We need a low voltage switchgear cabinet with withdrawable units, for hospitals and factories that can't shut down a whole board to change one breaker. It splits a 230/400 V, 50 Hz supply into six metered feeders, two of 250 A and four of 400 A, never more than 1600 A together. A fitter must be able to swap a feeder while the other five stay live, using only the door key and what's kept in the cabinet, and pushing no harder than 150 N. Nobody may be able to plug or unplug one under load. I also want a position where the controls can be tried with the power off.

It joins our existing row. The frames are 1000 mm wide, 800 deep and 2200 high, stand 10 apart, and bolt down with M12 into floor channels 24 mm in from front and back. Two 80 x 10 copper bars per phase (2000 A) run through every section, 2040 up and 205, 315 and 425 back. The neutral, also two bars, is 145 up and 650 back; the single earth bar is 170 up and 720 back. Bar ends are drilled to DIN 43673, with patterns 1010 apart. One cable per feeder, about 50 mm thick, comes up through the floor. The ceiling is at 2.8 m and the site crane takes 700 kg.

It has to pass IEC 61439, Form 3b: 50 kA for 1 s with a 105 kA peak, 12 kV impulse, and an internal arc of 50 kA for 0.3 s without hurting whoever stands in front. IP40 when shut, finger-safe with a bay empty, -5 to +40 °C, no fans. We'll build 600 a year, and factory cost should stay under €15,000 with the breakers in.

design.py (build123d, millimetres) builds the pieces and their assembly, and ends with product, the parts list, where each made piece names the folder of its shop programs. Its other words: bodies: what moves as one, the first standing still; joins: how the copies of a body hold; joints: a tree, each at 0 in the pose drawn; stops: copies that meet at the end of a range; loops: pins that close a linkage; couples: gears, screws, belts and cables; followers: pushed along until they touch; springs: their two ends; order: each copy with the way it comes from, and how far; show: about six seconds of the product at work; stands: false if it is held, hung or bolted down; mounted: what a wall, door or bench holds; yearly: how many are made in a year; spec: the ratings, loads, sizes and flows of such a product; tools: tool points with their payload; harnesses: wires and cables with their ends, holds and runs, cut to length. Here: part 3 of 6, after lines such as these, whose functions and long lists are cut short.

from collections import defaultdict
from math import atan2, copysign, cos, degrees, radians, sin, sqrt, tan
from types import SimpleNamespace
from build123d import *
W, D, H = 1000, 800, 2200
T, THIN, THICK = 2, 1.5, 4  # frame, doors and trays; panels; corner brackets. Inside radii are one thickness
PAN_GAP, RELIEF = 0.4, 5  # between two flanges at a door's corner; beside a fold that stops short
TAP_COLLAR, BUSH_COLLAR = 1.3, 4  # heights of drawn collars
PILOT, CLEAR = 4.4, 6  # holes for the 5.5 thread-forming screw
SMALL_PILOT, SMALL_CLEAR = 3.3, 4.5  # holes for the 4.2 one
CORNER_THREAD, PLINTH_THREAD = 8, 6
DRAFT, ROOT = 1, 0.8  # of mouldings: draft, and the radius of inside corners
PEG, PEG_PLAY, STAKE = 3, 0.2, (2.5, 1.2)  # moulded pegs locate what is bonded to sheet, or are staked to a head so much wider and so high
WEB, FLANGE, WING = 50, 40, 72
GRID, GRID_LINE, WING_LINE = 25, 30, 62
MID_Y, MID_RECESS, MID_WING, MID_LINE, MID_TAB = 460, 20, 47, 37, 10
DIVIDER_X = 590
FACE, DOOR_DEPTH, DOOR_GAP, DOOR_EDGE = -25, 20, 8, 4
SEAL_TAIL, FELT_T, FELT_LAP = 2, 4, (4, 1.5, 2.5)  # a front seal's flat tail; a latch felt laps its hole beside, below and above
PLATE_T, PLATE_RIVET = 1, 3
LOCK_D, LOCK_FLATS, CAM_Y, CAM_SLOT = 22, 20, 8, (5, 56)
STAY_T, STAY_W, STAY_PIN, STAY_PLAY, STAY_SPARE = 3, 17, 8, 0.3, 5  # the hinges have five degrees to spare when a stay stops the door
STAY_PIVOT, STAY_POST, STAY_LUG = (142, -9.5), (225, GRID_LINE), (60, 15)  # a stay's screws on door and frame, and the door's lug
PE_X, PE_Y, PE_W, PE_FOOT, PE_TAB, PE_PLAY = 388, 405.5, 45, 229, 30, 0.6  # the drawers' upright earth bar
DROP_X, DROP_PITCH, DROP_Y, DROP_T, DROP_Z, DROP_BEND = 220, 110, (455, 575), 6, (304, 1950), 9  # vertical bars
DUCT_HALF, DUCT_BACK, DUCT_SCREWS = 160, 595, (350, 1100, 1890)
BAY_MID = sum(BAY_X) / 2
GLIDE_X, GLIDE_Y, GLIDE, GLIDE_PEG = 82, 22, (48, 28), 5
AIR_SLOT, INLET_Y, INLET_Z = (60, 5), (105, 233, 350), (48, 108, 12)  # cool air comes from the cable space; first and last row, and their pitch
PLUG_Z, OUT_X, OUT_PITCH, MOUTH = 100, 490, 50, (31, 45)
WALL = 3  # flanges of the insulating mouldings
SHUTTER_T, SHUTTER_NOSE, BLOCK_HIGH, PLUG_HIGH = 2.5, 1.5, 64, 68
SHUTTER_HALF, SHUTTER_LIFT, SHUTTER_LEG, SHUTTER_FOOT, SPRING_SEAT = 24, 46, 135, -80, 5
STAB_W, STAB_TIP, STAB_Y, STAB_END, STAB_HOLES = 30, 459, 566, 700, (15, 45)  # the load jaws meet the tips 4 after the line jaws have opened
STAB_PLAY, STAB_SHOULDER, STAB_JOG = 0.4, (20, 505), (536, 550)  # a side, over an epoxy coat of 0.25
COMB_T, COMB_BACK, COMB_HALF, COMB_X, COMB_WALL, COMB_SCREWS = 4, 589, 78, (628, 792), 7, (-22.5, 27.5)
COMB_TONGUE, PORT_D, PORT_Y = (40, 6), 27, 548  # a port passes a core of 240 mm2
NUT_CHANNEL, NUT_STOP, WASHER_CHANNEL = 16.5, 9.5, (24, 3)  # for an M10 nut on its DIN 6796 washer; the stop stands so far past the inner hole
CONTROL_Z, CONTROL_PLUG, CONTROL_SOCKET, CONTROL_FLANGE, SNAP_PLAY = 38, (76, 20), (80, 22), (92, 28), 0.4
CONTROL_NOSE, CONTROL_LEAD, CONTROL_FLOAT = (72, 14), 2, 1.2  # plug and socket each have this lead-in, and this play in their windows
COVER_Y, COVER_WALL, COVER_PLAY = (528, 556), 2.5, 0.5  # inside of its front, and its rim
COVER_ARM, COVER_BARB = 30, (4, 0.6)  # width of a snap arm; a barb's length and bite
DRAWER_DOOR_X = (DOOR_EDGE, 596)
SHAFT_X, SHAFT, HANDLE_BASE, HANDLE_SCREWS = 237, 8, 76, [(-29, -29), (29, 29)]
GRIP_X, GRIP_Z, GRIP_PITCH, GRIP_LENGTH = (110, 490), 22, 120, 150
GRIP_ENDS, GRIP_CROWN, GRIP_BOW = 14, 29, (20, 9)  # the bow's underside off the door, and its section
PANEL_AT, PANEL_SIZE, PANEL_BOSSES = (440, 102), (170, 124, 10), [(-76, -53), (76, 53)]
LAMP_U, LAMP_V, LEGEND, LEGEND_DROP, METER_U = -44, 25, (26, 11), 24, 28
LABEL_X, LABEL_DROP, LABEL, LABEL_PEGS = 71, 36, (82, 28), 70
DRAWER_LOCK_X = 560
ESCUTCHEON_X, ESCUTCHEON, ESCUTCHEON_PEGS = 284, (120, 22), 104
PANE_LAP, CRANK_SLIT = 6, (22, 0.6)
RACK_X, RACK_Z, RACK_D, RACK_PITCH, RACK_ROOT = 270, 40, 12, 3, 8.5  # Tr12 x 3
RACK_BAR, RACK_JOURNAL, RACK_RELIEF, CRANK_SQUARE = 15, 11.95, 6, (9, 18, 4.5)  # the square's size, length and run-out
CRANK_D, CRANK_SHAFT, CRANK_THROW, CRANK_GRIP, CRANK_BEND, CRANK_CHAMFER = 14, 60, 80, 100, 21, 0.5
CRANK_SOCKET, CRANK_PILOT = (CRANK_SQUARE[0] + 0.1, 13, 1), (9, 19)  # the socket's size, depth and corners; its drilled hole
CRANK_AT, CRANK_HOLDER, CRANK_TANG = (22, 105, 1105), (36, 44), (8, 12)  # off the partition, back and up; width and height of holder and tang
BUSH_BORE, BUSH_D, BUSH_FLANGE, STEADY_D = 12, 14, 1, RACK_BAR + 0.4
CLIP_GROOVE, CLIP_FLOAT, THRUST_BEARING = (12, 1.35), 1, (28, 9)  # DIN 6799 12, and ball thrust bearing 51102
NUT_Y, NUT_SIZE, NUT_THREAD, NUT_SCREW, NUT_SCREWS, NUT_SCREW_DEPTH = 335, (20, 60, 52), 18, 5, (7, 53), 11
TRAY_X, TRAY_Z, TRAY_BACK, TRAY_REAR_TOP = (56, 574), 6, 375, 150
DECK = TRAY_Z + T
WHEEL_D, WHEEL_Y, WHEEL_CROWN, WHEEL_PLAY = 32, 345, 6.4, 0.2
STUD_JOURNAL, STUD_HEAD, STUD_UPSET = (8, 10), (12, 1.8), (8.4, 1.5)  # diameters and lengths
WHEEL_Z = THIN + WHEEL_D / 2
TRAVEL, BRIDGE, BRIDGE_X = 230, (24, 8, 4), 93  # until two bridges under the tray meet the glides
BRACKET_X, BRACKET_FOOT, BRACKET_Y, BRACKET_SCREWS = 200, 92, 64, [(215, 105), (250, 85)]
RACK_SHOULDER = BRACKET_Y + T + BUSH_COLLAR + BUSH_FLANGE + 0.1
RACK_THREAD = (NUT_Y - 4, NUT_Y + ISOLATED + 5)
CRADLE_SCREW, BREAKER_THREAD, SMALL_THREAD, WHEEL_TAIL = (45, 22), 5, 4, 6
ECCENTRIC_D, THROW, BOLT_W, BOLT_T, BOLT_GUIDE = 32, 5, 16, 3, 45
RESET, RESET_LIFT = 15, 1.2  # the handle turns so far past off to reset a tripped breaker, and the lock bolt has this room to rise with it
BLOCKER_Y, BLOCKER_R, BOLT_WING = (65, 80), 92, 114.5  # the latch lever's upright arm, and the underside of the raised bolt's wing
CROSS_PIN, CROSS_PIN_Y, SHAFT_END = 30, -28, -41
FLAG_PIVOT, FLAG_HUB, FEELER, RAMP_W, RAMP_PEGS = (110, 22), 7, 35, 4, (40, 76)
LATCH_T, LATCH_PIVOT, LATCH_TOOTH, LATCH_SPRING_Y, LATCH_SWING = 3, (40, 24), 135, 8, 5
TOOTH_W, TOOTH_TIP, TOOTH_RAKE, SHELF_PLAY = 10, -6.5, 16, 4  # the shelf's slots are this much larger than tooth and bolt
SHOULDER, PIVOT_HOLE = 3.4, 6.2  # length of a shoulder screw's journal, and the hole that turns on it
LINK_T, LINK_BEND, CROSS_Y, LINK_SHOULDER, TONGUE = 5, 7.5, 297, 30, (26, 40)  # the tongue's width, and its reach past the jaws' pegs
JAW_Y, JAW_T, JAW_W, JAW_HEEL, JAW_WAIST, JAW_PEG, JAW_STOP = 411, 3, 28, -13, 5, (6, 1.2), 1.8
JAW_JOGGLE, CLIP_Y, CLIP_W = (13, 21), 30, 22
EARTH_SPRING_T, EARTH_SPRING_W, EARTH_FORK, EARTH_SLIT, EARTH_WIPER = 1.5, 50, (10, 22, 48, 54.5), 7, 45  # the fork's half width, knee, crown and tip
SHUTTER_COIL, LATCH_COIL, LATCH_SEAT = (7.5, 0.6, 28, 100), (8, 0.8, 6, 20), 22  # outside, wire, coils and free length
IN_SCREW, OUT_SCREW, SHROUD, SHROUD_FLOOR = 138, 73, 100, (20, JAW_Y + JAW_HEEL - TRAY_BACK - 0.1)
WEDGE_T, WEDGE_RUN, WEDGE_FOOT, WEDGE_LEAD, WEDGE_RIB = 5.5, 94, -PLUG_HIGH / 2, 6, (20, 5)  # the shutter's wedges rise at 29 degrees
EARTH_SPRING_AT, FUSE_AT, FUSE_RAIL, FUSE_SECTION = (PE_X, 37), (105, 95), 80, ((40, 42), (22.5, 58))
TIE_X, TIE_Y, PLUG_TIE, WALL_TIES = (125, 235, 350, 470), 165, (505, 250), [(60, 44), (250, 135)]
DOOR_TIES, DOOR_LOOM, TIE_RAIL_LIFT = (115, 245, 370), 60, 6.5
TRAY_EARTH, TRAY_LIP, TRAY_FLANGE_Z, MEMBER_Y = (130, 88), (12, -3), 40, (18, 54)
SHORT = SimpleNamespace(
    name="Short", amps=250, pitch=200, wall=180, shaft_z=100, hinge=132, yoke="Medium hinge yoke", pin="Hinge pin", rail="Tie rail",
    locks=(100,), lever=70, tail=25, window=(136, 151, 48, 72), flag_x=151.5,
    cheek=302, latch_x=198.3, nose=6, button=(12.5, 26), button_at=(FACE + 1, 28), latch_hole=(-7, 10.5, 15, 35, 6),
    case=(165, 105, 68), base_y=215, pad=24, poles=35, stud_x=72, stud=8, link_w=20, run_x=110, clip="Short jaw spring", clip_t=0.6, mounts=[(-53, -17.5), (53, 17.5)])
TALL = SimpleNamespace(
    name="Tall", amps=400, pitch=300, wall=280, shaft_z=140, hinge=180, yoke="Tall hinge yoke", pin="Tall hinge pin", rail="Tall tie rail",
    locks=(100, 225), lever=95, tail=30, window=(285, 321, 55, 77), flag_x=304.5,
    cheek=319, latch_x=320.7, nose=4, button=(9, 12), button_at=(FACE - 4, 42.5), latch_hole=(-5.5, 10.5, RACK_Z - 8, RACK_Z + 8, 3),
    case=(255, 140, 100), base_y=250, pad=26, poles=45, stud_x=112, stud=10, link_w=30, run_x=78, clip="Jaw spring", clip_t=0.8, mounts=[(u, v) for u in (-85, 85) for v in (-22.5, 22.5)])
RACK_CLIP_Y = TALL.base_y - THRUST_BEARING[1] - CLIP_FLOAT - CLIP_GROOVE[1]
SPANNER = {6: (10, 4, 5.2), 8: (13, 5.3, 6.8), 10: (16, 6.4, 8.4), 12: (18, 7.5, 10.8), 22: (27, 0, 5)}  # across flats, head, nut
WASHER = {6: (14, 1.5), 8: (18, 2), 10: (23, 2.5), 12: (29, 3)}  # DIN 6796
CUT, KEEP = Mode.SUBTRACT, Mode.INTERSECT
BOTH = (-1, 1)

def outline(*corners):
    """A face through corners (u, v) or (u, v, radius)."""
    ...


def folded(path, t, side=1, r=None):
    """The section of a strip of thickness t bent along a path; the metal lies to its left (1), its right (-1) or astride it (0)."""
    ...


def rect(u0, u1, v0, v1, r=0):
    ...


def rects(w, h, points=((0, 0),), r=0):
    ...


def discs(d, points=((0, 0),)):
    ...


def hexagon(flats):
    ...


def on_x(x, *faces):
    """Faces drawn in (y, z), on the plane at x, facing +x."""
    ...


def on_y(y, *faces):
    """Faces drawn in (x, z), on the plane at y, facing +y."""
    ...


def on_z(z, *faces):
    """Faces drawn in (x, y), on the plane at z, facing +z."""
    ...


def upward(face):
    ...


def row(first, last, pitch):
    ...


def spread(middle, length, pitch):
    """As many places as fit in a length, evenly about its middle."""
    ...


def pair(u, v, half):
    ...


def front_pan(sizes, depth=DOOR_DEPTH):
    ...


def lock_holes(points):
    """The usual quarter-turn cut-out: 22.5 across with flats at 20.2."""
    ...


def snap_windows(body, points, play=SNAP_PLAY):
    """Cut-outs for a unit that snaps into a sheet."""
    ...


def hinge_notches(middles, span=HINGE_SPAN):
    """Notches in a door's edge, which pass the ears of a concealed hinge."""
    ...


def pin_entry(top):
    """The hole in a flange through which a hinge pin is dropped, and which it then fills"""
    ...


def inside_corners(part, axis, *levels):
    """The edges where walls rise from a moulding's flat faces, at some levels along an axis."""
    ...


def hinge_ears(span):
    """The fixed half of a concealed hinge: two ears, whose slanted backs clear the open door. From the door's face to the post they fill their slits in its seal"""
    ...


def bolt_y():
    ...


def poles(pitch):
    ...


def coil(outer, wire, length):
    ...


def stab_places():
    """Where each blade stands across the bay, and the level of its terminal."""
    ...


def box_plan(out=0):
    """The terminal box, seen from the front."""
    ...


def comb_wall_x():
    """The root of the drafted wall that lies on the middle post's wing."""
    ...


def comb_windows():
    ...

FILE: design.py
def pressed_comb():
    """The feeder's terminal block. One wall is screwed to the middle post, and a tongue enters the bar duct. Each stab passes two walls and lies on two ribs
    up to its end. Behind it they form a T-slot, open to the cell: the lug's two nuts slide in on their conical washers, the inner one up to a stop, and can't turn.
    Each lug has a cell of its own, with half a cable port."""
    (left, right), floor, (wide, reach), wall, front = COMB_X, COMB_BACK - COMB_T, COMB_TONGUE, comb_wall_x(), MID_Y + MID_LINE - 9
    (first, _), _, (last, _) = stab_places()
    (washer, step), stop = WASHER_CHANNEL, STAB_END - STAB_HOLES[1] - NUT_STOP
    tip, ribs, high = DROP_X + DUCT_HALF - reach, floor - STAB_Y - DROP_T / 2 - STAB_PLAY, COMB_HALF - 3
    levels = (COMB_T - COMB_HALF, *[s * OUT_PITCH / 2 + side * WALL / 2 for s in BOTH for side in BOTH], COMB_HALF - COMB_T)
    with BuildPart() as comb:
        extrude(on_y(floor, rect(wall, wall + COMB_WALL, -high, high, 2)), front - floor, taper=DRAFT / 2)
        extrude(on_x(wall, *[outline((front, s * 37), (STAB_SHOULDER[1] + 15, s * 38), (PORT_Y + 4, s * high), (front, s * high)) for s in BOTH]), COMB_WALL, mode=CUT)  # the bay's wires pass here
        extrude(on_y(COMB_BACK, outline((tip, -wide / 2, 2), (tip + 2 * reach, -wide / 2, 6), (last + 5, -COMB_HALF, 6), (right, -COMB_HALF, 6), (right, COMB_HALF, 6),
                                        (first + 5, COMB_HALF, 6), (tip + 2 * reach, wide / 2, 6), (tip, wide / 2, 2))), -COMB_T, taper=DRAFT / 2)
        extrude(on_y(COMB_BACK, box_plan()), PORT_Y - COMB_BACK, taper=DRAFT / 2)
        extrude(on_y(floor, *[rect(left + COMB_T, right - COMB_T, *span, 2) for span in zip(levels[::2], levels[1::2])]), PORT_Y - floor, taper=-DRAFT / 2, mode=CUT)
        for x, z in stab_places():
            for side in BOTH:
                outer, start = z + side * (washer / 2 + COMB_T), x + DROP_BEND + DROP_T / 2
                extrude(on_y(floor, rect(start, STAB_END, *sorted((z + side * washer / 2, outer)), 1.5)), -ribs, taper=DRAFT)
            ledge = [(stop - COMB_T, washer / 2 + T), (STAB_END - COMB_T, washer / 2 + T), (STAB_END - COMB_T, NUT_CHANNEL / 2, 2.5), (stop, NUT_CHANNEL / 2, 2)]
            extrude(on_y(floor, outline(*[(u, z + side * v, *r) for side in BOTH for u, v, *r in ledge[::-side]])), step - ribs, taper=DRAFT)
        fillet(inside_corners(comb, Axis.Y, floor), ROOT)
        add(comb_windows(), mode=CUT)
        extrude(on_x(right, *discs(PORT_D, [(PORT_Y - 0.5, z) for _, z in stab_places()])), -COMB_T - 1, mode=CUT)
    return comb.part


def make_stab_comb():
    with BuildPart() as comb:
        add(pressed_comb())
        extrude(on_x(DIVIDER_X, *discs(CLEAR, [(MID_Y + MID_LINE, v) for v in COMB_SCREWS])), T + COMB_WALL, mode=CUT)
    return comb.part


def cover_room():
    (front, rim), half = COVER_Y, PORT_D / 2
    with BuildPart() as room:
        extrude(on_y(rim, box_plan(COVER_PLAY)), front - rim, taper=DRAFT / 2)
        fillet(room.edges().group_by(Axis.Y)[0], 1.5)
        for _, z in stab_places():
            extrude(on_x(COMB_X[1], outline((rim, z - half - 0.5), (PORT_Y - half, z - half, half - 1), (PORT_Y - half, z + half, half - 1), (rim, z + half + 0.5))), COMB_T, both=True)
    return room.part


def cover_windows():
    with BuildPart() as windows:
        extrude(on_y(COMB_BACK + 0.1, *rects(COVER_ARM + 1, WALL, [(sum(COMB_X) / 2, s * (COMB_HALF + 0.3 - WALL / 2)) for s in BOTH])), COVER_Y[0] - WALL - COMB_BACK, taper=-DRAFT / 2)
    return windows.part


def make_terminal_cover():
    """Shuts the comb's three cells, and keeps fingers off a live feeder's lugs while its neighbour is cabled: the stabs end 92 inside the cable ports.
    Its barriers land on the comb's, and two arms snap behind the comb."""
    (front, rim), (left, right), (long, bite), out = COVER_Y, COMB_X, COVER_BARB, COVER_PLAY + COVER_WALL
    middle, catch = (left + right) / 2, COMB_BACK + 0.1
    root = COMB_HALF - bite - (catch - rim) * tan(radians(DRAFT / 2))
    with BuildPart() as cover:
        extrude(on_y(rim, box_plan(out)), front - COVER_WALL - rim, taper=DRAFT / 2)
        fillet(cover.edges().group_by(Axis.Y)[0], 4)
        add(cover_room(), mode=CUT)
        extrude(on_y(PORT_Y, *rects(right - left + out, 1.5, [(middle, s * OUT_PITCH / 2) for s in BOTH])), front - 1 - PORT_Y, taper=-DRAFT / 2)
        extrude(on_y(rim, *rects(COVER_ARM, COMB_HALF + out - root, [(middle, s * (COMB_HALF + out + root) / 2) for s in BOTH])), catch + long - rim, taper=DRAFT / 2)
        add(cover_windows(), mode=CUT)
        extrude(on_y(catch, *rects(2 * COVER_ARM, 2 * (COMB_HALF - bite), [(middle, 0)])), long, taper=-20, mode=CUT)
    return cover.part


# ---------------------------------------------------------------- Drawers, inside
def cradle_screws(size):
    return pair(SHAFT_X, size.base_y - CRADLE_SCREW[1], CRADLE_SCREW[0])


def bridges(z):
    """The outlines of the tray's two stops, pressed down from a level."""
    half, high = BRIDGE[0] / 2 + (TRAY_Z + T / 2 - z) * tan(radians(45 / 2)), BRIDGE[2]
    section = outline((-half, z), (high - half, z - high), (half - high, z - high), (half, z))
    return on_y(GLIDE_Y + GLIDE[1] / 2 + TRAVEL, *[Pos(x, 0) * section for x in (BRIDGE_X, 2 * BAY_MID - BRIDGE_X)])


def tray(size):
    (left, right), middle, bend = TRAY_X, size.pitch / 2, 2 * T
    with BuildPart() as box:
        extrude(on_y(T, folded([(left, size.wall), (left, TRAY_Z), (right, TRAY_Z), (right, size.wall)], T)), TRAY_BACK - bend - T)
        extrude(on_x(left + bend, folded([(TRAY_BACK - 10, TRAY_Z), (TRAY_BACK, TRAY_Z), (TRAY_BACK, TRAY_REAR_TOP), (TRAY_BACK + 12, TRAY_REAR_TOP)], T)), right - left - 2 * bend)
        # Front flanges: they stop the drawer on the posts, and the left one carries the door's hinge
        extrude(on_z(middle - size.hinge / 2 + bend, folded([(FLANGE, 0), (left, 0), (left, 10)], T, -1)), size.hinge - 2 * bend)
        add(Pos(0, 0, middle) * hinge_ears(size.hinge))
        extrude(on_z(TRAY_FLANGE_Z, folded([(right, 10), (right, 0), (DRAWER_DOOR_X[1] + 2, 0)], T, -1)), size.wall - TRAY_FLANGE_Z)
        extrude(on_x(left + TRAY_LIP[0], folded([(10, TRAY_Z), (0, TRAY_Z), (0, TRAY_LIP[1])], T, -1)), right - left - 2 * TRAY_LIP[0])  # closes the gap over the shelf
        extrude(on_x(right, *rects(*CAM_SLOT, [(CAM_Y + CAM_SLOT[0] / 2, z - 5) for z in size.locks])), -T, mode=CUT)
        extrude(on_x(left, *discs(WHEEL_TAIL, [(WHEEL_Y, WHEEL_Z)])), right - left, mode=CUT)
        extrude(on_x(left, *rects(*AIR_SLOT, [(y, z) for y in (90, 170, 250) for z in row(77, size.wall - 15, 22)]), *discs(SMALL_PILOT, [TRAY_EARTH])), T, mode=CUT)
        extrude(on_x(right, *rects(*AIR_SLOT, [(y, z) for y in (200, 280) for z in row(*INLET_Z)])), -T, mode=CUT)
        for x, (y, z) in zip((left, right - T), WALL_TIES):  # bridges for cable ties
            extrude(on_x(x, *rects(5, 2.5, [(y, z + s * 5) for s in BOTH])), T, mode=CUT)
        extrude(on_z(TRAY_Z, *rects(5, 2.5, [(x, TIE_Y + s * 5) for x in TIE_X for s in BOTH]), *rects(2.5, 5, pair(*PLUG_TIE, 5))), T, mode=CUT)
        extrude(on_y(TRAY_BACK, *rects(2 * IN_SCREW - 20, 60, [(DROP_X, PLUG_Z)], 3), *rects(2 * OUT_SCREW - 16, 60, [(OUT_X, PLUG_Z)], 3), *snap_windows(CONTROL_PLUG, [(OUT_X, CONTROL_Z)], CONTROL_FLOAT)), -T, mode=CUT)
        extrude(on_y(TRAY_BACK, *discs(SMALL_PILOT, pair(DROP_X, PLUG_Z, IN_SCREW) + pair(OUT_X, PLUG_Z, OUT_SCREW))), -T, mode=CUT)
        extrude(on_y(TRAY_BACK, *discs(CORNER_THREAD + T, [EARTH_SPRING_AT])), -T - TAP_COLLAR)
        extrude(on_y(TRAY_BACK, *discs(CORNER_THREAD, [EARTH_SPRING_AT])), -T - TAP_COLLAR, mode=CUT)
        extrude(on_z(TRAY_REAR_TOP - RELIEF, *rects(4 * LINK_T, 2 * GRID, [(PE_X, TRAY_BACK)])), 2 * RELIEF, mode=CUT)  # passes the earth bar
        extrude(on_z(TRAY_Z, *discs(CLEAR, BRACKET_SCREWS + cradle_screws(size)), *rects(BOLT_W + 0.6, BOLT_T + 0.6, [(SHAFT_X, bolt_y())]), *rects(5, 18, [(size.flag_x, FLAG_PIVOT[0] - FEELER + 1)])), T, mode=CUT)
        extrude(on_z(TRAY_Z, *rects(5, TOOTH_W + 7, [(size.latch_x, LATCH_TOOTH + 0.5)]), *rects(4.5, 6, [(size.latch_x, LATCH_SPRING_Y + 1)])), T, mode=CUT)
        extrude(bridges(TRAY_Z), BRIDGE[1])
        extrude(bridges(DECK), BRIDGE[1], mode=CUT)
        if size is TALL:
            extrude(on_z(TRAY_Z, rect(RACK_X - 15, RACK_X + 15, NUT_Y - 5, TRAY_BACK)), RACK_Z + 10, mode=CUT)
    return box.part


def make_short_tray():
    return tray(SHORT)


def make_tall_tray():
    return tray(TALL)


def make_cross_member():
    """Ties the tops of the tray's walls together, so that the door's weight doesn't spread them, and carries the door's stay."""
    (front, back), left, right, inset = MEMBER_Y, TRAY_X[0] + T, TRAY_X[1] - T, 2 * THIN + 1
    with BuildPart() as member:
        extrude(on_x(left + inset, folded([(back, -10), (back, 0), (front, 0), (front, -10)], THIN)), right - left - 2 * inset)
        extrude(on_y(front + inset, folded([(right, -GRID), (right, 0), (left, 0), (left, -GRID)], THIN)), back - front - 2 * inset)
        extrude(on_z(0, *discs(PILOT, [STAY_POST])), -THIN, mode=CUT)
    return member.part


def make_wheel():
    """Its tread is crowned, and a web joins rim and hub."""
    bore, hub, rim, tread = (STUD_JOURNAL[0] + WHEEL_PLAY) / 2, 6.8, 13.3, WHEEL_D / 2
    sides = [[(bore, end, 0.4), (hub - 0.1, end), (hub, WHEEL_CROWN + s * 1.25, 0.8), (rim, WHEEL_CROWN + s * 1.25, 0.8), (rim + 0.1, WHEEL_CROWN + s * 4.4), (tread - 0.1, WHEEL_CROWN + s * 4.4, 0.5)]
             for s, end in zip(BOTH, (WHEEL_PLAY, STUD_JOURNAL[1] - WHEEL_PLAY))]
    with BuildPart() as wheel:
        revolve(on_y(0, outline(*sides[0], (tread, WHEEL_CROWN), *sides[1][::-1])), Axis.Z)
    return wheel.part


def stud_profile(*tail):
    (d, long), (head, high) = STUD_JOURNAL, STUD_HEAD
    return [(0, tail[0][1]), *tail, (WHEEL_TAIL / 2, 0), (d / 2, 0), (d / 2, long, 0.4), (head / 2, long, 0.5), (head / 2, long + high, 0.5), (0, long + high)]


def turned(profile):
    with BuildPart() as piece:
        revolve(on_y(0, outline(*profile)), Axis.Z)
    return piece.part


def make_wheel_stud():
    """Its tail is riveted over inside the tray."""
    d, high = STUD_UPSET
    return turned(stud_profile((d / 2, -T - high), (d / 2, -T), (WHEEL_TAIL / 2, -T)))


def cradle(size):
    """The breaker's mounting plate: a foot under the breaker, and two heels behind it."""
    half, y, top = size.case[0] / 2 - 10, size.base_y, size.shaft_z + size.case[1] / 2
    mounts = [(SHAFT_X + u, size.shaft_z + v) for u, v in size.mounts]
    with BuildPart() as plate:
        extrude(on_x(SHAFT_X, folded([(y - 36, DECK), (y + T, DECK), (y + T, top)], T)), half - 2 * T - 1, both=True)
        extrude(on_z(DECK + 5, folded([(SHAFT_X - half, y + 22), (SHAFT_X - half, y), (SHAFT_X + half, y), (SHAFT_X + half, y + 22)], T)), top - DECK - 5)
        extrude(on_z(DECK, *rects(T, 16, pair(SHAFT_X, y + 14, half - T / 2))), 5)
        extrude(on_y(y + T, *discs(BREAKER_THREAD + T, mounts)), TAP_COLLAR)
        extrude(on_y(y, *discs(BREAKER_THREAD, mounts)), T + TAP_COLLAR, mode=CUT)
        extrude(on_z(DECK, *discs(PILOT, cradle_screws(size))), T, mode=CUT)
        if size is TALL:
            extrude(on_y(y + T, *discs(STEADY_D + T, [(RACK_X, RACK_Z)])), BUSH_COLLAR)  # steadies the racking screw until it finds its nut
            extrude(on_y(y, *discs(STEADY_D, [(RACK_X, RACK_Z)])), T + BUSH_COLLAR, mode=CUT)
    return plate.part


def make_short_cradle():
    return cradle(SHORT)


def make_tall_cradle():
    return cradle(TALL)


def bolt_guide(size):
    return [(SHAFT_X, size.shaft_z + BOLT_GUIDE)]


def pivot_side(x):
    """The way from the mechanism bracket to a lever at x, and the face that carries its shoulder screw."""
    way = 1 if x > SHAFT_X else -1
    return way, x - way * SHOULDER / 2


def mechanism_bracket(size):
    """Steadies the breaker's shaft, and carries the lock bolt, the flag, the latch and a tall drawer's racking screw."""
    left, right, back, top, tapped = BRACKET_X, size.cheek, BRACKET_Y + T, size.shaft_z + 58, T + TAP_COLLAR
    (way, ear), (outward, cheek) = pivot_side(size.flag_x), pivot_side(size.latch_x)
    with BuildPart() as bracket:
        extrude(on_x(left + 5, folded([(BRACKET_Y, top), (BRACKET_Y, DECK), (FLAG_PIVOT[0] + 12, DECK)], T)), BRACKET_FOOT)
        extrude(on_z(DECK + 5, folded([(right, 28), (right, back), (left, back), (left, 28)], T)), top - DECK - 5)
        extrude(on_z(DECK, *rects(T, 16, [(left + T / 2, 36), (right - T / 2, 36)])), 5)  # heels
        extrude(on_x(left, outline((28, 45), (50, top), (28, top))), right - left, mode=CUT)
        extrude(on_x(cheek, rect(0, back, BOLT_WING - 2 * THROW - 3, top)), -outward * RELIEF, mode=CUT)  # the lock bolt's wing passes here
        extrude(on_y(FLAG_PIVOT[0], folded([(SHAFT_X, DECK), (ear, DECK), (ear, FLAG_PIVOT[1] + 9)], T, way)), 12, both=True)
        for side, face, pivot in ((way, ear, FLAG_PIVOT), (outward, cheek, LATCH_PIVOT)):
            extrude(on_x(face, *discs(SMALL_THREAD + T, [pivot])), -side * tapped)
            extrude(on_x(face, *discs(SMALL_THREAD, [pivot])), -side * tapped, mode=CUT)
        extrude(on_y(BRACKET_Y, *discs(SMALL_THREAD + T, bolt_guide(size))), tapped)
        extrude(on_y(BRACKET_Y, *discs(11.6, [(SHAFT_X, size.shaft_z)]), *discs(SMALL_THREAD, bolt_guide(size))), tapped, mode=CUT)
        extrude(on_z(DECK, *discs(PILOT, BRACKET_SCREWS)), T, mode=CUT)
        if size is TALL:
            extrude(on_y(back, *discs(BUSH_D + T, [(RACK_X, RACK_Z)])), BUSH_COLLAR)
            extrude(on_y(BRACKET_Y, *discs(BUSH_D, [(RACK_X, RACK_Z)])), T + BUSH_COLLAR, mode=CUT)
            extrude(on_y(BRACKET_Y, rect(left + 5 + BRACKET_FOOT, size.flag_x + 4, DECK, RACK_Z)), T, mode=CUT)  # the flag's arm passes here
    return bracket.part


def make_short_mechanism_bracket():
    return mechanism_bracket(SHORT)


def make_tall_mechanism_bracket():
    return mechanism_bracket(TALL)


def make_eccentric():
    """Drawn with the breaker open; a quarter turn lowers its centre by twice the throw."""
    with BuildPart() as cam:
        extrude(on_y(0, *discs(ECCENTRIC_D, [(THROW, THROW)])), -THICK)
        extrude(on_y(0, *rects(SHAFT + 0.2, SHAFT + 0.2)), -THICK, mode=CUT)
    return cam.part


def lock_bolt(size):
    """As the breaker closes, the eccentric drives its tip into the shelf, and its wing down before the latch lever's arm. Drawn raised, about the breaker's shaft."""
    half, r, tip, top = BOLT_W / 2, ECCENTRIC_D / 2, TRAY_Z - 1 - size.shaft_z, BOLT_GUIDE + 2 * THROW + 9
    low, high, wing = THROW - r - 8, THROW + r + 10, BOLT_WING - size.shaft_z
    reach = size.latch_x + pivot_side(size.latch_x)[0] * (LATCH_T + 1) - SHAFT_X
    right = [(half, tip + 56, 8), (reach - 10, wing, 4), (reach, wing, 1), (reach, wing + 14, 4)] if reach > 0 else [(half, low, 2), (32, low, 4)]
    left = [(-30, high, 4)] if reach > 0 else [(reach, high, 4), (reach, wing, 1), (-30, wing, 2)]
    with BuildPart() as bolt:
        extrude(on_y(0, outline((-half, tip, 1), (half, tip, 1), *right, (32, high, 4), (half, high, 2), (half, top, 4), (-half, top, 4), (-half, high, 2),
                                *left, (-30, low, 8), (-half, tip + 16, 8))), BOLT_T / 2, both=True)
        extrude(on_y(0, rect(-13, 24, THROW - r - 0.3, THROW + r, 3)), BOLT_T, both=True, mode=CUT)
        extrude(on_y(0, *rects(PIVOT_HOLE, PIVOT_HOLE + 2 * THROW + RESET_LIFT, [(0, BOLT_GUIDE + THROW - RESET_LIFT / 2)], PIVOT_HOLE / 2)), BOLT_T, both=True, mode=CUT)
    return bolt.part


def make_short_lock_bolt():
    return lock_bolt(SHORT)


def make_tall_lock_bolt():
    return lock_bolt(TALL)


def make_position_flag():
    """Its feeler rides the ramp, and its face sinks 7 behind the door's window at each position. Its heel then rests on the tray, with its nose clear of the door's seal."""
    face, heel = -FLAG_PIVOT[0] - 11.5, 8 - FLAG_PIVOT[0]
    with BuildPart() as flag:
        extrude(on_x(0, outline((FLAG_HUB, -FLAG_HUB, 6), (FLAG_HUB, 10, 6), (face + 26, 10, 4), (face + 6, 60), (face + 1, 60), (face + 1, 11), (heel - 4, 11, 2), (heel, 1),
                                (-FEELER - 3, 2), (-FEELER - 3, -16.5, 3), (-FEELER + 3, -16.5, 3), (-FEELER + 3, -2, 2), (-FLAG_HUB, -FLAG_HUB, 4))), 1.5, both=True)
        for reach in (-17.5, 12.5):
            extrude(on_x(0, rect(face, face + 2.4, 24, 72)), reach, taper=DRAFT / 2)
            extrude(on_x(0, *rects(0.8, 0.8, [(face, z) for z in row(41, 55, 7)])), reach, taper=-DRAFT / 2, mode=CUT)  # ticks
        extrude(on_x(0, *discs(PIVOT_HOLE)), 2, both=True, mode=CUT)
    return flag.part


def latch_lever(size):
    """The thumb presses its nose down, which lifts the tooth out of the shelf; it drops in again at connected, test and isolated.
    The tooth is raked square to the pivot, so no pull lifts it. Between the positions the upright arm stands under the lock bolt's wing, and the breaker can't be closed."""
    y, seat, tip, (front, back) = LATCH_TOOTH, LATCH_SPRING_Y, size.button_at[0] - size.button[1] + 4, BLOCKER_Y
    tooth = [(y + s * TOOTH_W / 2 + (z + THIN / 2) * tan(radians(TOOTH_RAKE)), z, r) for s, z, r in ((-1, 15, 2), (-1, TOOTH_TIP, 1), (1, TOOTH_TIP, 1), (1, DECK, 0))]
    arm = outline((46, 28), (back, 28), (back, BOLT_WING), (front, BOLT_WING), (front, BOLT_WING - 3 * THROW, 8)) & discs(2 * BLOCKER_R, [LATCH_PIVOT])[0]
    low, high = (size.button_at[1] + s * size.nose / 2 for s in BOTH)
    with BuildPart() as lever:
        extrude(on_x(0, outline((tip, high), (tip, low), (-18, low), (-2, LATCH_SEAT), (seat - 1.5, LATCH_SEAT), (seat - 1.5, DECK - 1, 1), (seat + 1.5, DECK - 1, 1),
                                (seat + 1.5, LATCH_SEAT), (16, LATCH_SEAT), (16, DECK + 2.05), (22, DECK + 2.05), (28, 15),
                                *tooth, (y + 18, DECK), (y + 18, 25, 3), (back, 33), (20, 33), (-8, high))), LATCH_T / 2, both=True)
        extrude(on_x(0, *arm.faces()), LATCH_T / 2, both=True)
        extrude(on_x(0, *discs(PIVOT_HOLE, [LATCH_PIVOT])), 2, both=True, mode=CUT)
    return lever.part


def make_short_latch_lever():
    return latch_lever(SHORT)


def make_tall_latch_lever():
    return latch_lever(TALL)


def make_latch_spring():
    """11 N at rest."""
    return coil(*LATCH_COIL[:2], LATCH_SEAT - DECK)


def power_link(size, phase, plan, step_y):
    """A flat link from a pole of the breaker to a pair of jaws: bent to the plan, and stepped on edge to the plugs' level.
    Its tongue passes the floor of the plug, on which its shoulders bear as the drawer is drawn."""
    z, shoulder, end, half = size.shaft_z + (1 - phase) * size.poles, TRAY_BACK + SHROUD_FLOOR[0] - 0.2, JAW_Y + TONGUE[1], TONGUE[0] / 2
    level = [(0, z), (step_y, z), (step_y + 42, PLUG_Z), (TRAY_BACK, PLUG_Z)] if z != PLUG_Z else [(0, z), (TRAY_BACK, z)]
    edge = [(TRAY_BACK, size.link_w / 2), (shoulder - 10, LINK_SHOULDER / 2), (shoulder, LINK_SHOULDER / 2), (shoulder, half), (end - 2, half), (end, half - 2)]
    tongue = outline(*[(y, PLUG_Z + s * v) for s in BOTH for y, v in edge[::s]])
    way = 1 if plan[0][0] > SHAFT_X else -1
    with BuildPart() as link:
        extrude(on_z(0, folded([(SHAFT_X + way * (size.stud_x - size.link_w / 2), plan[0][1]), *plan, (plan[-1][0], end)], LINK_T, 0, LINK_BEND)), size.pitch)
        extrude(on_x(0, *(folded(level, size.link_w, 0, 3) + tongue).faces()), W, mode=KEEP)
        extrude(on_y(plan[0][1], *discs(size.stud + 1, [(SHAFT_X + way * size.stud_x, z)])), LINK_T, both=True, mode=CUT)
        extrude(on_x(plan[-1][0], *discs(JAW_PEG[0] + 0.4, [(JAW_Y, PLUG_Z)])), LINK_T, both=True, mode=CUT)
    return link.part


def pad_y(size):
    return size.base_y - size.pad - LINK_T / 2


def line_link(size, phase):
    x = DROP_X + (phase - 1) * DROP_PITCH
    return power_link(size, phase, [(size.run_x, pad_y(size))] + ([(size.run_x, CROSS_Y), (x, CROSS_Y)] if x != size.run_x else []), CROSS_Y + 22)


def load_link(size, phase):
    return power_link(size, phase, [(OUT_X + (phase - 1) * OUT_PITCH, pad_y(size))], pad_y(size) + 24)


def make_short_line_link_l1():
    return line_link(SHORT, 0)


def make_short_line_link_l2():
    return line_link(SHORT, 1)


def make_short_line_link_l3():
    return line_link(SHORT, 2)


def make_short_load_link_l1():
    return load_link(SHORT, 0)

def make_short_load_link_l2():
    return load_link(SHORT, 1)


def make_short_load_link_l3():
    return load_link(SHORT, 2)


def make_tall_line_link_l1():
    return line_link(TALL, 0)


def make_tall_line_link_l2():
    return line_link(TALL, 1)


def make_tall_line_link_l3():
    return line_link(TALL, 2)


def make_tall_load_link_l1():
    return load_link(TALL, 0)


def make_tall_load_link_l2():
    return load_link(TALL, 1)


def make_tall_load_link_l3():
    return load_link(TALL, 2)


def make_contact_jaw():
    """A pair of them floats on a link's tongue and takes a blade 6 thick, up to 1.5 off centre, between its crowns.
    A peg keeps each jaw in the tongue's hole, a second one stops it closing when the blade is away, and a notch in each edge seats the spring."""
    root, heel, tip, edge, notch, (peg, peg_high) = LINK_T / 2, JAW_HEEL, 65, JAW_W / 2, CLIP_W / 2 + 0.6, JAW_PEG
    side = [(heel, edge - 2), (heel + 2, edge), (CLIP_Y, edge), (CLIP_Y, edge - 2), (CLIP_Y + notch, edge - 2), (CLIP_Y + notch + 2, edge), (tip + 1, edge)]
    seat, (low, up) = [(CLIP_Y - notch - 2, edge), (CLIP_Y - notch, edge - 2), (CLIP_Y + 5, edge - 2), (CLIP_Y + 5, edge)], JAW_JOGGLE
    with BuildPart() as jaw:
        extrude(on_z(0, folded([(root, heel), (root, low), (JAW_WAIST, up), (JAW_WAIST, 46), (2.75, 56), (6.3, tip)], JAW_T, -1)), edge, both=True)
        extrude(on_x(0, outline(*side, *[(y, -z) for y, z in side[::-1]])), 10, mode=KEEP)
        extrude(on_x(JAW_WAIST, *[outline(*[(y, s * z) for y, z in seat]) for s in BOTH]), 2 * JAW_T, dir=(up - low, root - JAW_WAIST, 0), both=True, mode=CUT)
        chamfer(jaw.faces().sort_by(Axis.Y)[-1].edges().filter_by(Axis.Z, reverse=True), 2)
        for x, y, high in ((root, 0, peg_high), (JAW_WAIST, CLIP_Y, JAW_STOP)):  # half-sheared
            extrude(on_x(x, *discs(peg, [(y, 0)])), -high)
            extrude(on_x(x + JAW_T, *discs(peg, [(y, 0)])), -high, mode=CUT)
    return jaw.part


def jaw_spring(size):
    """Sits astride a pair of jaws. Its knees bear on their centre line, and press them on both tongue and blade: 150 N at 400 A, and 50 N at 250 A, where the drawer is pushed home by hand."""
    half, neck = JAW_WAIST + JAW_T - 0.2, JAW_W / 2 - 2
    with BuildPart() as spring:
        leg = [(half + 1, neck + 3.5), (half, 0), (half + 0.3, -neck - 0.3), (half - 1.2, -neck - 3)]
        extrude(on_y(CLIP_Y, folded([(-u, v) for u, v in leg[::-1]] + leg, size.clip_t, 1, 4 * size.clip_t)), CLIP_W / 2, both=True)
    return spring.part


def make_jaw_spring():
    return jaw_spring(TALL)


def make_short_jaw_spring():
    return jaw_spring(SHORT)


def plug_body(pitch, screw):
    """Three shrouds. The floor of each holds a link's tongue, and takes the thrust of the jaws' heels as they are pushed on the blade."""
    front, back = SHROUD_FLOOR
    with BuildPart() as body:
        extrude(on_y(0, *rects(2 * screw + 14, PLUG_HIGH, r=4)), WALL)
        extrude(on_y(WALL, *rects(27.2, 41.6, poles(pitch), 5)), SHROUD, taper=DRAFT / 2)
        extrude(on_y(back, *rects(19.6, 34, poles(pitch), 2)), SHROUD, taper=-DRAFT, mode=CUT)
        extrude(on_y(front, *rects(21, 35.4, poles(pitch), 2)), -front, taper=-DRAFT, mode=CUT)
        fillet(inside_corners(body, Axis.Y, WALL, front, back), 1.5)
        extrude(on_y(front, *rects(LINK_T + 0.4, TONGUE[0] + 0.6, poles(pitch))), back - front, mode=CUT)
        extrude(on_y(SHROUD - 24, *rects(9, 50, poles(pitch))), 30, taper=-DRAFT, mode=CUT)  # the blade enters here, with 1.5 of float each way
        extrude(on_y(0, *discs(SMALL_CLEAR, pair(0, 0, screw))), WALL, mode=CUT)
    return body.part


def make_line_plug():
    """Its two wedges, of T section, lift the shutter before the shrouds reach it."""
    top, crest = SHUTTER_LIFT - SHUTTER_HALF, SHROUD + WALL + 2
    tip = crest + WEDGE_RUN
    with BuildPart() as plug:
        extrude(on_y(WALL, *rects(WEDGE_T, -2 * WEDGE_FOOT, pair(0, 0, DROP_PITCH / 2))), tip - WALL, taper=DRAFT / 2)
        extrude(on_x(0, outline((0, top), (crest, top), (tip, -SHUTTER_HALF - WEDGE_LEAD), (tip, PLUG_HIGH), (0, PLUG_HIGH))), DROP_PITCH, both=True, mode=CUT)
        extrude(on_y(WALL, *rects(*WEDGE_RIB, pair(0, WEDGE_FOOT + WEDGE_RIB[1] / 2, DROP_PITCH / 2))), tip - WALL, taper=DRAFT / 2)
        add(plug_body(DROP_PITCH, IN_SCREW))
    return plug.part


def make_load_plug():
    return plug_body(OUT_PITCH, OUT_SCREW)


def make_earth_spring():
    """Four fingers grip the earth bar from before the jaws close until past the test position; from there on, its tail wipes the shelf."""
    (half, knee, crown, tip), t, drop, bar = EARTH_FORK, EARTH_SPRING_T, EARTH_SPRING_AT[1], LINK_T / 2
    leg = [(half, t), (half, knee), (bar - 0.19, crown), (bar + 3, tip)]
    with BuildPart() as spring:
        extrude(on_z(0, folded([(-u, v) for u, v in leg[::-1]] + leg, t, -1, 2 * t)), EARTH_SPRING_W / 2, both=True)
        extrude(on_x(0, folded([(0, 0), (0, TRAY_Z - 1 - drop), (-EARTH_WIPER, t - 0.06 - drop), (-EARTH_WIPER - 6, t + 2 - drop)], t, 1, 2 * t)), half - 2 * t, both=True)
        extrude(on_x(0, rect(5 * t, 2 * tip, -EARTH_SLIT / 2, EARTH_SLIT / 2, EARTH_SLIT / 2)), 2 * half, both=True, mode=CUT)
        extrude(on_y(0, *discs(CORNER_THREAD + 0.4)), t, mode=CUT)
    return spring.part


def make_keyhole_plate():
    """Behind the handle: the shaft's cross pin passes it only with the breaker open, so a closed breaker holds the door shut."""
    with BuildPart() as plate:
        extrude(on_y(0, *rects(HANDLE_BASE - 4, HANDLE_BASE - 4, r=4)), THICK)
        extrude(on_y(0, *discs(15), *discs(SMALL_THREAD, HANDLE_SCREWS)), THICK, mode=CUT)
        extrude(on_y(0, *rects(CROSS_PIN + 4, 6)), THICK, mode=CUT)
    return plate.part


# ---------------------------------------------------------------- Drawer fronts
def grip_screws():
    return [p for x in GRIP_X for p in pair(x, GRIP_Z, GRIP_PITCH / 2)]


def drawer_door(size):
    x, z = PANEL_AT
    with BuildPart() as door:
        add(front_pan((*DRAWER_DOOR_X, DOOR_GAP / 2, size.pitch - DOOR_GAP / 2)))
        extrude(on_y(FACE, *lock_holes([(DRAWER_LOCK_X, v) for v in size.locks]), *discs(CLEAR, grip_screws()), rect(*size.window, 2)), T, mode=CUT)
        extrude(on_y(FACE, *discs(36, [(SHAFT_X, size.shaft_z)]), *discs(SMALL_CLEAR, [(SHAFT_X + u, size.shaft_z + v) for u, v in HANDLE_SCREWS])), T, mode=CUT)
        extrude(on_y(FACE, *rects(140, 100, [PANEL_AT], 4), *discs(3.8, [(x + u, z + v) for u, v in PANEL_BOSSES]), *discs(PEG, pair(LABEL_X, size.pitch - LABEL_DROP, LABEL_PEGS / 2))), T, mode=CUT)
        extrude(on_y(FACE, Pos(size.latch_x, 0) * rect(*size.latch_hole)), T, mode=CUT)
        if size is TALL:
            extrude(on_y(FACE, *discs(18, [(RACK_X, RACK_Z)]), *discs(PEG, pair(ESCUTCHEON_X, RACK_Z, ESCUTCHEON_PEGS / 2))), T, mode=CUT)
        extrude(on_x(DOOR_EDGE, *hinge_notches([size.pitch / 2], size.hinge)), T, mode=CUT)
        extrude(pin_entry(size.pitch - DOOR_GAP / 2), -T, mode=CUT)
        extrude(on_z(size.pitch, *rects(STAY_W - 3, 2 * STAY_W, [(STAY_PIVOT[0], 0)], 6)), -DOOR_GAP, mode=CUT)  # lets the stay's screw in
    return door.part


def make_short_door():
    return drawer_door(SHORT)


def make_tall_door():
    return drawer_door(TALL)


def window_pane(size):
    x0, x1, z0, z1 = size.window
    return x0 - PANE_LAP, x1 + PANE_LAP, max(z0 - PANE_LAP, size.latch_hole[3] + FELT_LAP[0]), z1 + PANE_LAP


def make_short_window():
    """Bonded behind the door's position window."""
    with BuildPart() as pane:
        extrude(on_y(0, rect(*window_pane(SHORT), 3)), PLATE_T)
    return pane.part


def make_tall_window():
    """A soft clear pane, bonded behind the door. It runs on behind the crank's hole, where four lips part for the crank."""
    (x0, x1, z0, z1), half = window_pane(TALL), CRANK_SLIT[0] / 2 + PANE_LAP
    with BuildPart() as pane:
        extrude(on_y(0, outline((RACK_X - half, RACK_Z - half, 3), (RACK_X + half, RACK_Z - half, 3), (RACK_X + half, z0, 3), (x1, z0, 3), (x1, z1, 3), (RACK_X - half, z1, 3))), THIN)
        for sides in (CRANK_SLIT, CRANK_SLIT[::-1]):
            extrude(on_y(0, *rects(*sides, [(RACK_X, RACK_Z)])), THIN, mode=CUT)
    return pane.part


def tie_rail(size):
    """Carries the wires along the back of a drawer's door; its first foot runs up into the lug of the door's stay"""
    first, last, top, (x, y) = DOOR_TIES[0] - 18, DOOR_TIES[-1] + 18, size.wall - size.shaft_z - DOOR_LOOM, STAY_PIVOT
    low, high, back = top - 13, top - 4, -FACE - T
    with BuildPart() as rail:
        extrude(on_z(0, folded([(first - 22, 0), (first - 10, 0), (first, TIE_RAIL_LIFT - THIN), (last, TIE_RAIL_LIFT - THIN), (last + 10, 0), (last + 22, 0)], THIN)), 5, both=True)
        extrude(on_y(0, outline((first - 22, 0), (first - 13, 0), (first - 13, low), (x, low), (x, high), (first - 22, high, 4))), THIN)
        extrude(on_x(x, folded([(0, low), (0, top), (back - THIN, top)], THIN, -1)), STAY_LUG[0] / 2, both=True)
        extrude(on_z(top, *discs(PILOT, [(x, y + back)])), -THIN, mode=CUT)
    return rail.part


def make_tie_rail():
    return tie_rail(SHORT)


def make_tall_tie_rail():
    return tie_rail(TALL)


def bow(lift=0):
    """What lies between the door and an arc over the grip's length."""
    half, ends, crown = GRIP_LENGTH / 2, GRIP_ENDS + lift, GRIP_CROWN + lift
    return on_z(0, upward(Face(Wire([Edge.make_three_point_arc((-half, -ends), (0, -crown), (half, -ends)), *Wire.make_polygon([(half, -ends), (half, 0), (-half, 0), (-half, -ends)], close=False).edges()]))))


def make_pull_grip():
    (wide, deep), wall, post, top = GRIP_BOW, 2.2, 11, GRIP_CROWN + GRIP_BOW[1] + 1
    with BuildPart() as hollow:
        extrude(on_y(0, *rects(GRIP_LENGTH - 2 * wall, wide - 2 * wall, r=4)), -top, taper=DRAFT)
        extrude(bow(deep - WALL), wide, both=True, mode=KEEP)
        extrude(on_y(0, *rects(1, wide, [(x, 0) for x in spread(0, GRIP_PITCH, GRIP_PITCH / 5)])), -top, taper=-DRAFT / 2, mode=CUT)  # ribs
    with BuildPart() as posts:
        with Locations(*[Plane((s * GRIP_PITCH / 2, 0, 0), (0, 0, 1), (0, -1, 0)) for s in BOTH]):
            Cone(post / 2, post / 2 + top * tan(radians(DRAFT / 2)), top, align=(Align.CENTER, Align.CENTER, Align.MIN))
        extrude(bow(deep - WALL + 0.5), wide, both=True, mode=KEEP)
    with BuildPart() as grip:
        extrude(on_y(0, *rects(GRIP_LENGTH, wide, r=6)), -top, taper=DRAFT)
        extrude(bow(deep), wide, both=True, mode=KEEP)
        fillet(grip.faces().sort_by(Axis.Y)[0].edges(), 2.5)
        extrude(bow(), wide, both=True, mode=CUT)
        add(hollow.part, mode=CUT)
        add(posts.part)
        extrude(on_y(0, *discs(PILOT + 0.2, pair(0, 0, GRIP_PITCH / 2))), -GRIP_ENDS - deep - 2, taper=DRAFT / 2, mode=CUT)
    return grip.part


def lamp_spots():
    return [(LAMP_U, LAMP_V), (LAMP_U, -LAMP_V)]


def make_instrument_plate():
    wide, high, deep = PANEL_SIZE
    with BuildPart() as plate:
        extrude(on_y(0, *rects(wide, high, r=6)), -deep, taper=1.5)
        fillet(plate.faces().sort_by(Axis.Y)[0].edges(), 2)
        extrude(on_y(0, *rects(wide - 5, high - 5, r=3.5)), 2.5 - deep, taper=1.5, mode=CUT)
        extrude(on_y(0, *discs(7, PANEL_BOSSES)), 2 - deep, taper=-DRAFT)
        fillet(inside_corners(plate, Axis.Y, 2.5 - deep), ROOT)
        extrude(on_y(0, *discs(2.8, PANEL_BOSSES)), 2 - deep, mode=CUT)
        extrude(on_y(0, *discs(22.5, lamp_spots()), *rects(68, 68, [(METER_U, 0)])), -deep, mode=CUT)  # 22 mm holes and cutout 68
    return plate.part


def make_legend_plate():
    with BuildPart() as plate:
        extrude(on_y(0, *rects(*LEGEND, r=1)), -PLATE_T)
    return plate.part


def make_circuit_label():
    pegs = pair(0, 0, LABEL_PEGS / 2)
    with BuildPart() as label:
        extrude(on_y(0, *rects(*LABEL, r=3)), -WALL, taper=DRAFT)
        extrude(on_y(-WALL, *rects(LABEL_PEGS - 10, LABEL[1] - 8, r=1), *discs(4, pegs)), 0.5, taper=10, mode=CUT)
        extrude(on_y(0, *rects(LABEL[0] - 4, LABEL[1] - 4, r=1)), -1, mode=CUT)
        extrude(on_y(-1, *discs(PEG - PEG_PLAY, pegs)), 4)
        fillet(inside_corners(label, Axis.Y, -1), ROOT)
        chamfer(label.edges().group_by(Axis.Y)[-1], 0.4)
    return label.part


def make_crank_escutcheon():
    (long, high), end = ESCUTCHEON, 14
    ends = pair(0, 0, (long - end) / 2)
    with BuildPart() as plate:
        extrude(on_y(0, *rects(long - 8, high - 2, r=2)), -WALL, taper=DRAFT)
        extrude(on_y(0, *rects(end, high + 2, ends, 3)), -4.5, taper=DRAFT)
        extrude(on_y(-WALL, *rects(long - 30, high - 6, r=2)), 1, taper=10, mode=CUT)
        extrude(on_y(0, *discs(15, [(RACK_X - ESCUTCHEON_X, 0)]), *rects(11.5, 15, [(TALL.latch_x + 0.6 - ESCUTCHEON_X, 0)], 3)), -WALL, mode=CUT)
        extrude(on_y(0, *rects(end - 4, high - 2, ends, 1)), -2.5, taper=DRAFT, mode=CUT)
        extrude(on_y(-2.5, *discs(PEG - PEG_PLAY, pair(0, 0, ESCUTCHEON_PEGS / 2))), 2.5 + T)
        fillet(inside_corners(plate, Axis.Y, -2.5, 1 - WALL), ROOT / 2)
        chamfer(plate.edges().group_by(Axis.Y)[-1], 0.4)
    return plate.part


def latch_button(size):
    """Four ribs in its bore centre it on the latch lever's nose, where it is bonded."""
    (d, long), rib = size.button, 1.2
    bore = d - 3
    with BuildPart() as button:
        extrude(on_y(0, *discs(d)), -long, taper=DRAFT)
        fillet(button.faces().sort_by(Axis.Y)[0].edges(), d / 4)
        extrude(on_y(0, *discs(bore)), 2 - long, taper=DRAFT, mode=CUT)
        for sides in ((bore, rib), (rib, bore)):
            extrude(on_y(2 - long, *rects(*sides)), long / 2, taper=DRAFT / 2)
        extrude(on_y(0, *rects(LATCH_T + 0.1, size.nose + 0.1)), 4 - long, mode=CUT)
    return button.part


def make_short_latch_button():
    return latch_button(SHORT)


def make_tall_latch_button():
    return latch_button(TALL)


def latch_felt(size):
    """Rides on the latch lever's nose, and closes the button's hole from behind the door"""
    (left, right, low, high, _), (beside, below, above) = size.latch_hole, FELT_LAP
    with BuildPart() as felt:
        extrude(on_y(0, rect(left - beside, right + beside, low - below, high + above, 3)), FELT_T)
        extrude(on_y(0, *rects(LATCH_T, size.nose, [(0, size.button_at[1])])), FELT_T, mode=CUT)
    return felt.part


def make_short_latch_felt():
    return latch_felt(SHORT)


def make_tall_latch_felt():
    return latch_felt(TALL)


def make_racking_screw():
    """Square for the crank, journal, a shoulder that racks the drawer out, the groove of a clip that racks it in through the thrust bearing, and the thread that enters the shelf's nut"""
    (start, end), (groove, wide), (flats, long, run_out) = RACK_THREAD, CLIP_GROOVE, CRANK_SQUARE
    journal, bar, crest, root = RACK_JOURNAL / 2, RACK_BAR / 2, RACK_D / 2, RACK_ROOT / 2
    flat = [outline((s * flats / 2, 0), (s * flats, 0), (s * flats, long), (s * flats / 2, long, run_out)) for s in BOTH]
    with BuildPart() as screw:
        revolve(on_z(0, outline((0, 0), (journal - 1, 0), (journal, 1), (journal, RACK_SHOULDER), (bar, RACK_SHOULDER), (bar, start - RACK_RELIEF), (root, start - RACK_RELIEF),
                                (root, start), (crest, start), (crest, end - 2), (crest - 2, end), (0, end))), Axis.Y)
        revolve(on_z(0, rect(groove / 2, bar, RACK_CLIP_Y, RACK_CLIP_Y + wide)), Axis.Y, mode=CUT)
        for angle in (0, 90):
            extrude(on_z(0, *flat).rotate(Axis.Y, angle), bar, both=True, mode=CUT)
    return screw.part


def make_racking_crank():
    """Its square socket is bonded on the slip coupling, so that it is never used without"""
    flats, deep, corner = CRANK_SOCKET
    with BuildPart() as crank:
        with BuildLine(Plane.XZ):
            FilletPolyline((0, 0), (0, CRANK_SHAFT), (CRANK_THROW, CRANK_SHAFT), (CRANK_THROW, CRANK_SHAFT + CRANK_GRIP), radius=CRANK_BEND)
        with BuildSketch():
            Circle(CRANK_D / 2)
        sweep()
        chamfer(crank.faces().filter_by(Plane.XY).edges(), CRANK_CHAMFER)
        extrude(on_z(0, *discs(CRANK_PILOT[0])), CRANK_PILOT[1], mode=CUT)
        extrude(on_z(0, *rects(flats, flats, r=corner)), deep, mode=CUT)
    return crank.part


def make_crank_holder():
    """Keeps the crank behind the cable door: the coupling's nose passes the upper flange, and its socket stands over the tang"""
    (wide, high), (tang, tall), wall = CRANK_HOLDER, CRANK_TANG, -CRANK_AT[0]
    with BuildPart() as holder:
        extrude(on_y(0, folded([(T / 2, tall), (T / 2, -T), (wall, -T), (wall, high), (CRANK_D, high)], T, -1)), tang / 2, both=True)
        extrude(on_y(0, folded([(-2 * T, -T), (wall, -T), (wall, high), (CRANK_D, high)], T, -1)), wide / 2, both=True)
        fillet(holder.edges().group_by(Axis.X)[-1].filter_by(Axis.Z), CRANK_D / 2)
        extrude(on_z(high, *discs(CRANK_D + 0.5)), -T, mode=CUT)
    return holder.part


# ---------------------------------------------------------------- Bought parts
def make_pan_screw(d, length, head, high, point=0):
    tip = [(0.1 * d, -length), (d / 2, point * d - length)] if point else [(d / 2 - 0.6, -length), (d / 2, 0.6 - length)]
    with BuildPart() as screw:
        revolve(on_y(0, outline((0, -length), *tip, (d / 2, 0), (head / 2, 0), (head / 2, high / 2), (head / 3, high), (0, high))), Axis.Z)
        for arm in ((0.45 * head, 0.2 * d), (0.2 * d, 0.45 * head)):
            extrude(on_z(high, *rects(*arm)), -high / 2, mode=CUT)
    return screw.part


def make_tapping_screw(d, length):
    return make_pan_screw(d, length, 1.9 * d, 0.83 * d, 0.8)


def make_button_screw(d, length):
    with BuildPart() as screw:
        revolve(on_y(0, outline((0, -length), (d / 2, -length), (d / 2, 0), (0.875 * d, 0), (0.875 * d, 0.1 * d), (0.7 * d, 0.35 * d), (0.38 * d, 0.55 * d), (0, 0.55 * d))), Axis.Z)
        extrude(on_z(0.55 * d, hexagon(d / 2 + 1)), -0.33 * d, mode=CUT)
    return screw.part


def make_terminal_screw(d, length):
    wide, washer = WASHER[d]
    with BuildPart() as screw:
        add(make_stepped((d, washer - length, 0), (wide, 0, washer), (1.5 * d + 1, washer, washer + d)))
        extrude(on_z(washer + d, hexagon(d - 2)), -0.55 * d, mode=CUT)
    return screw.part


def make_bolt(d, length, washer=0):
    with BuildPart() as bolt:
        extrude(on_z(washer, *discs(d)), -length)
        extrude(on_z(washer, hexagon(SPANNER[d][0])), SPANNER[d][1])
        if washer:
            extrude(on_z(0, *discs(WASHER[d][0])), washer)
    return bolt.part


def make_nut(d, washer=0):
    with BuildPart() as nut:
        extrude(on_z(washer, hexagon(SPANNER[d][0])), SPANNER[d][2])
        if washer:
            extrude(on_z(0, *discs(WASHER[d][0] - 4)), washer)
        extrude(on_z(0, *discs(d)), 20, mode=CUT)
    return nut.part


def make_lock_nut(d):
    """Its crimped collar grips the thread."""
    with BuildPart() as nut:
        add(make_nut(d))
        add(make_stepped((SPANNER[d][0] - 2, 0, d), bore=d))
    return nut.part


def make_rivet(d, grip):
    with BuildPart() as rivet:
        with BuildSketch(Plane.XZ):
            with BuildLine():
                EllipticalCenterArc((0, 0), 0.875 * d, 0.6 * d, 0, arc_size=90)
                EllipticalCenterArc((0, -grip), 0.875 * d, 0.6 * d, 270, arc_size=90)
                Polyline((0.875 * d, 0), (d / 2, 0), (d / 2, -grip), (0.875 * d, -grip))
                Line((0, 0.6 * d), (0, -grip - 0.6 * d))
            make_face()
        revolve(axis=Axis.Z)
    return rivet.part


def make_stepped(*steps, bore=0):
    """A plain turned standard part: (diameter, from, to) along z."""
    with BuildPart() as part:
        for d, low, high in steps:
            extrude(on_z(low, *discs(d)), high - low)
        if bore:
            extrude(on_z(0, *discs(bore)), 100, both=True, mode=CUT)
    return part.part


def make_shoulder_screw(d, length, journal, head):
    with BuildPart() as screw:
        add(make_stepped((d, -length, 0), (journal, 0, SHOULDER), (head, SHOULDER, SHOULDER + 3)))
        extrude(on_z(SHOULDER + 3, hexagon(journal / 2)), -2, mode=CUT)
    return screw.part
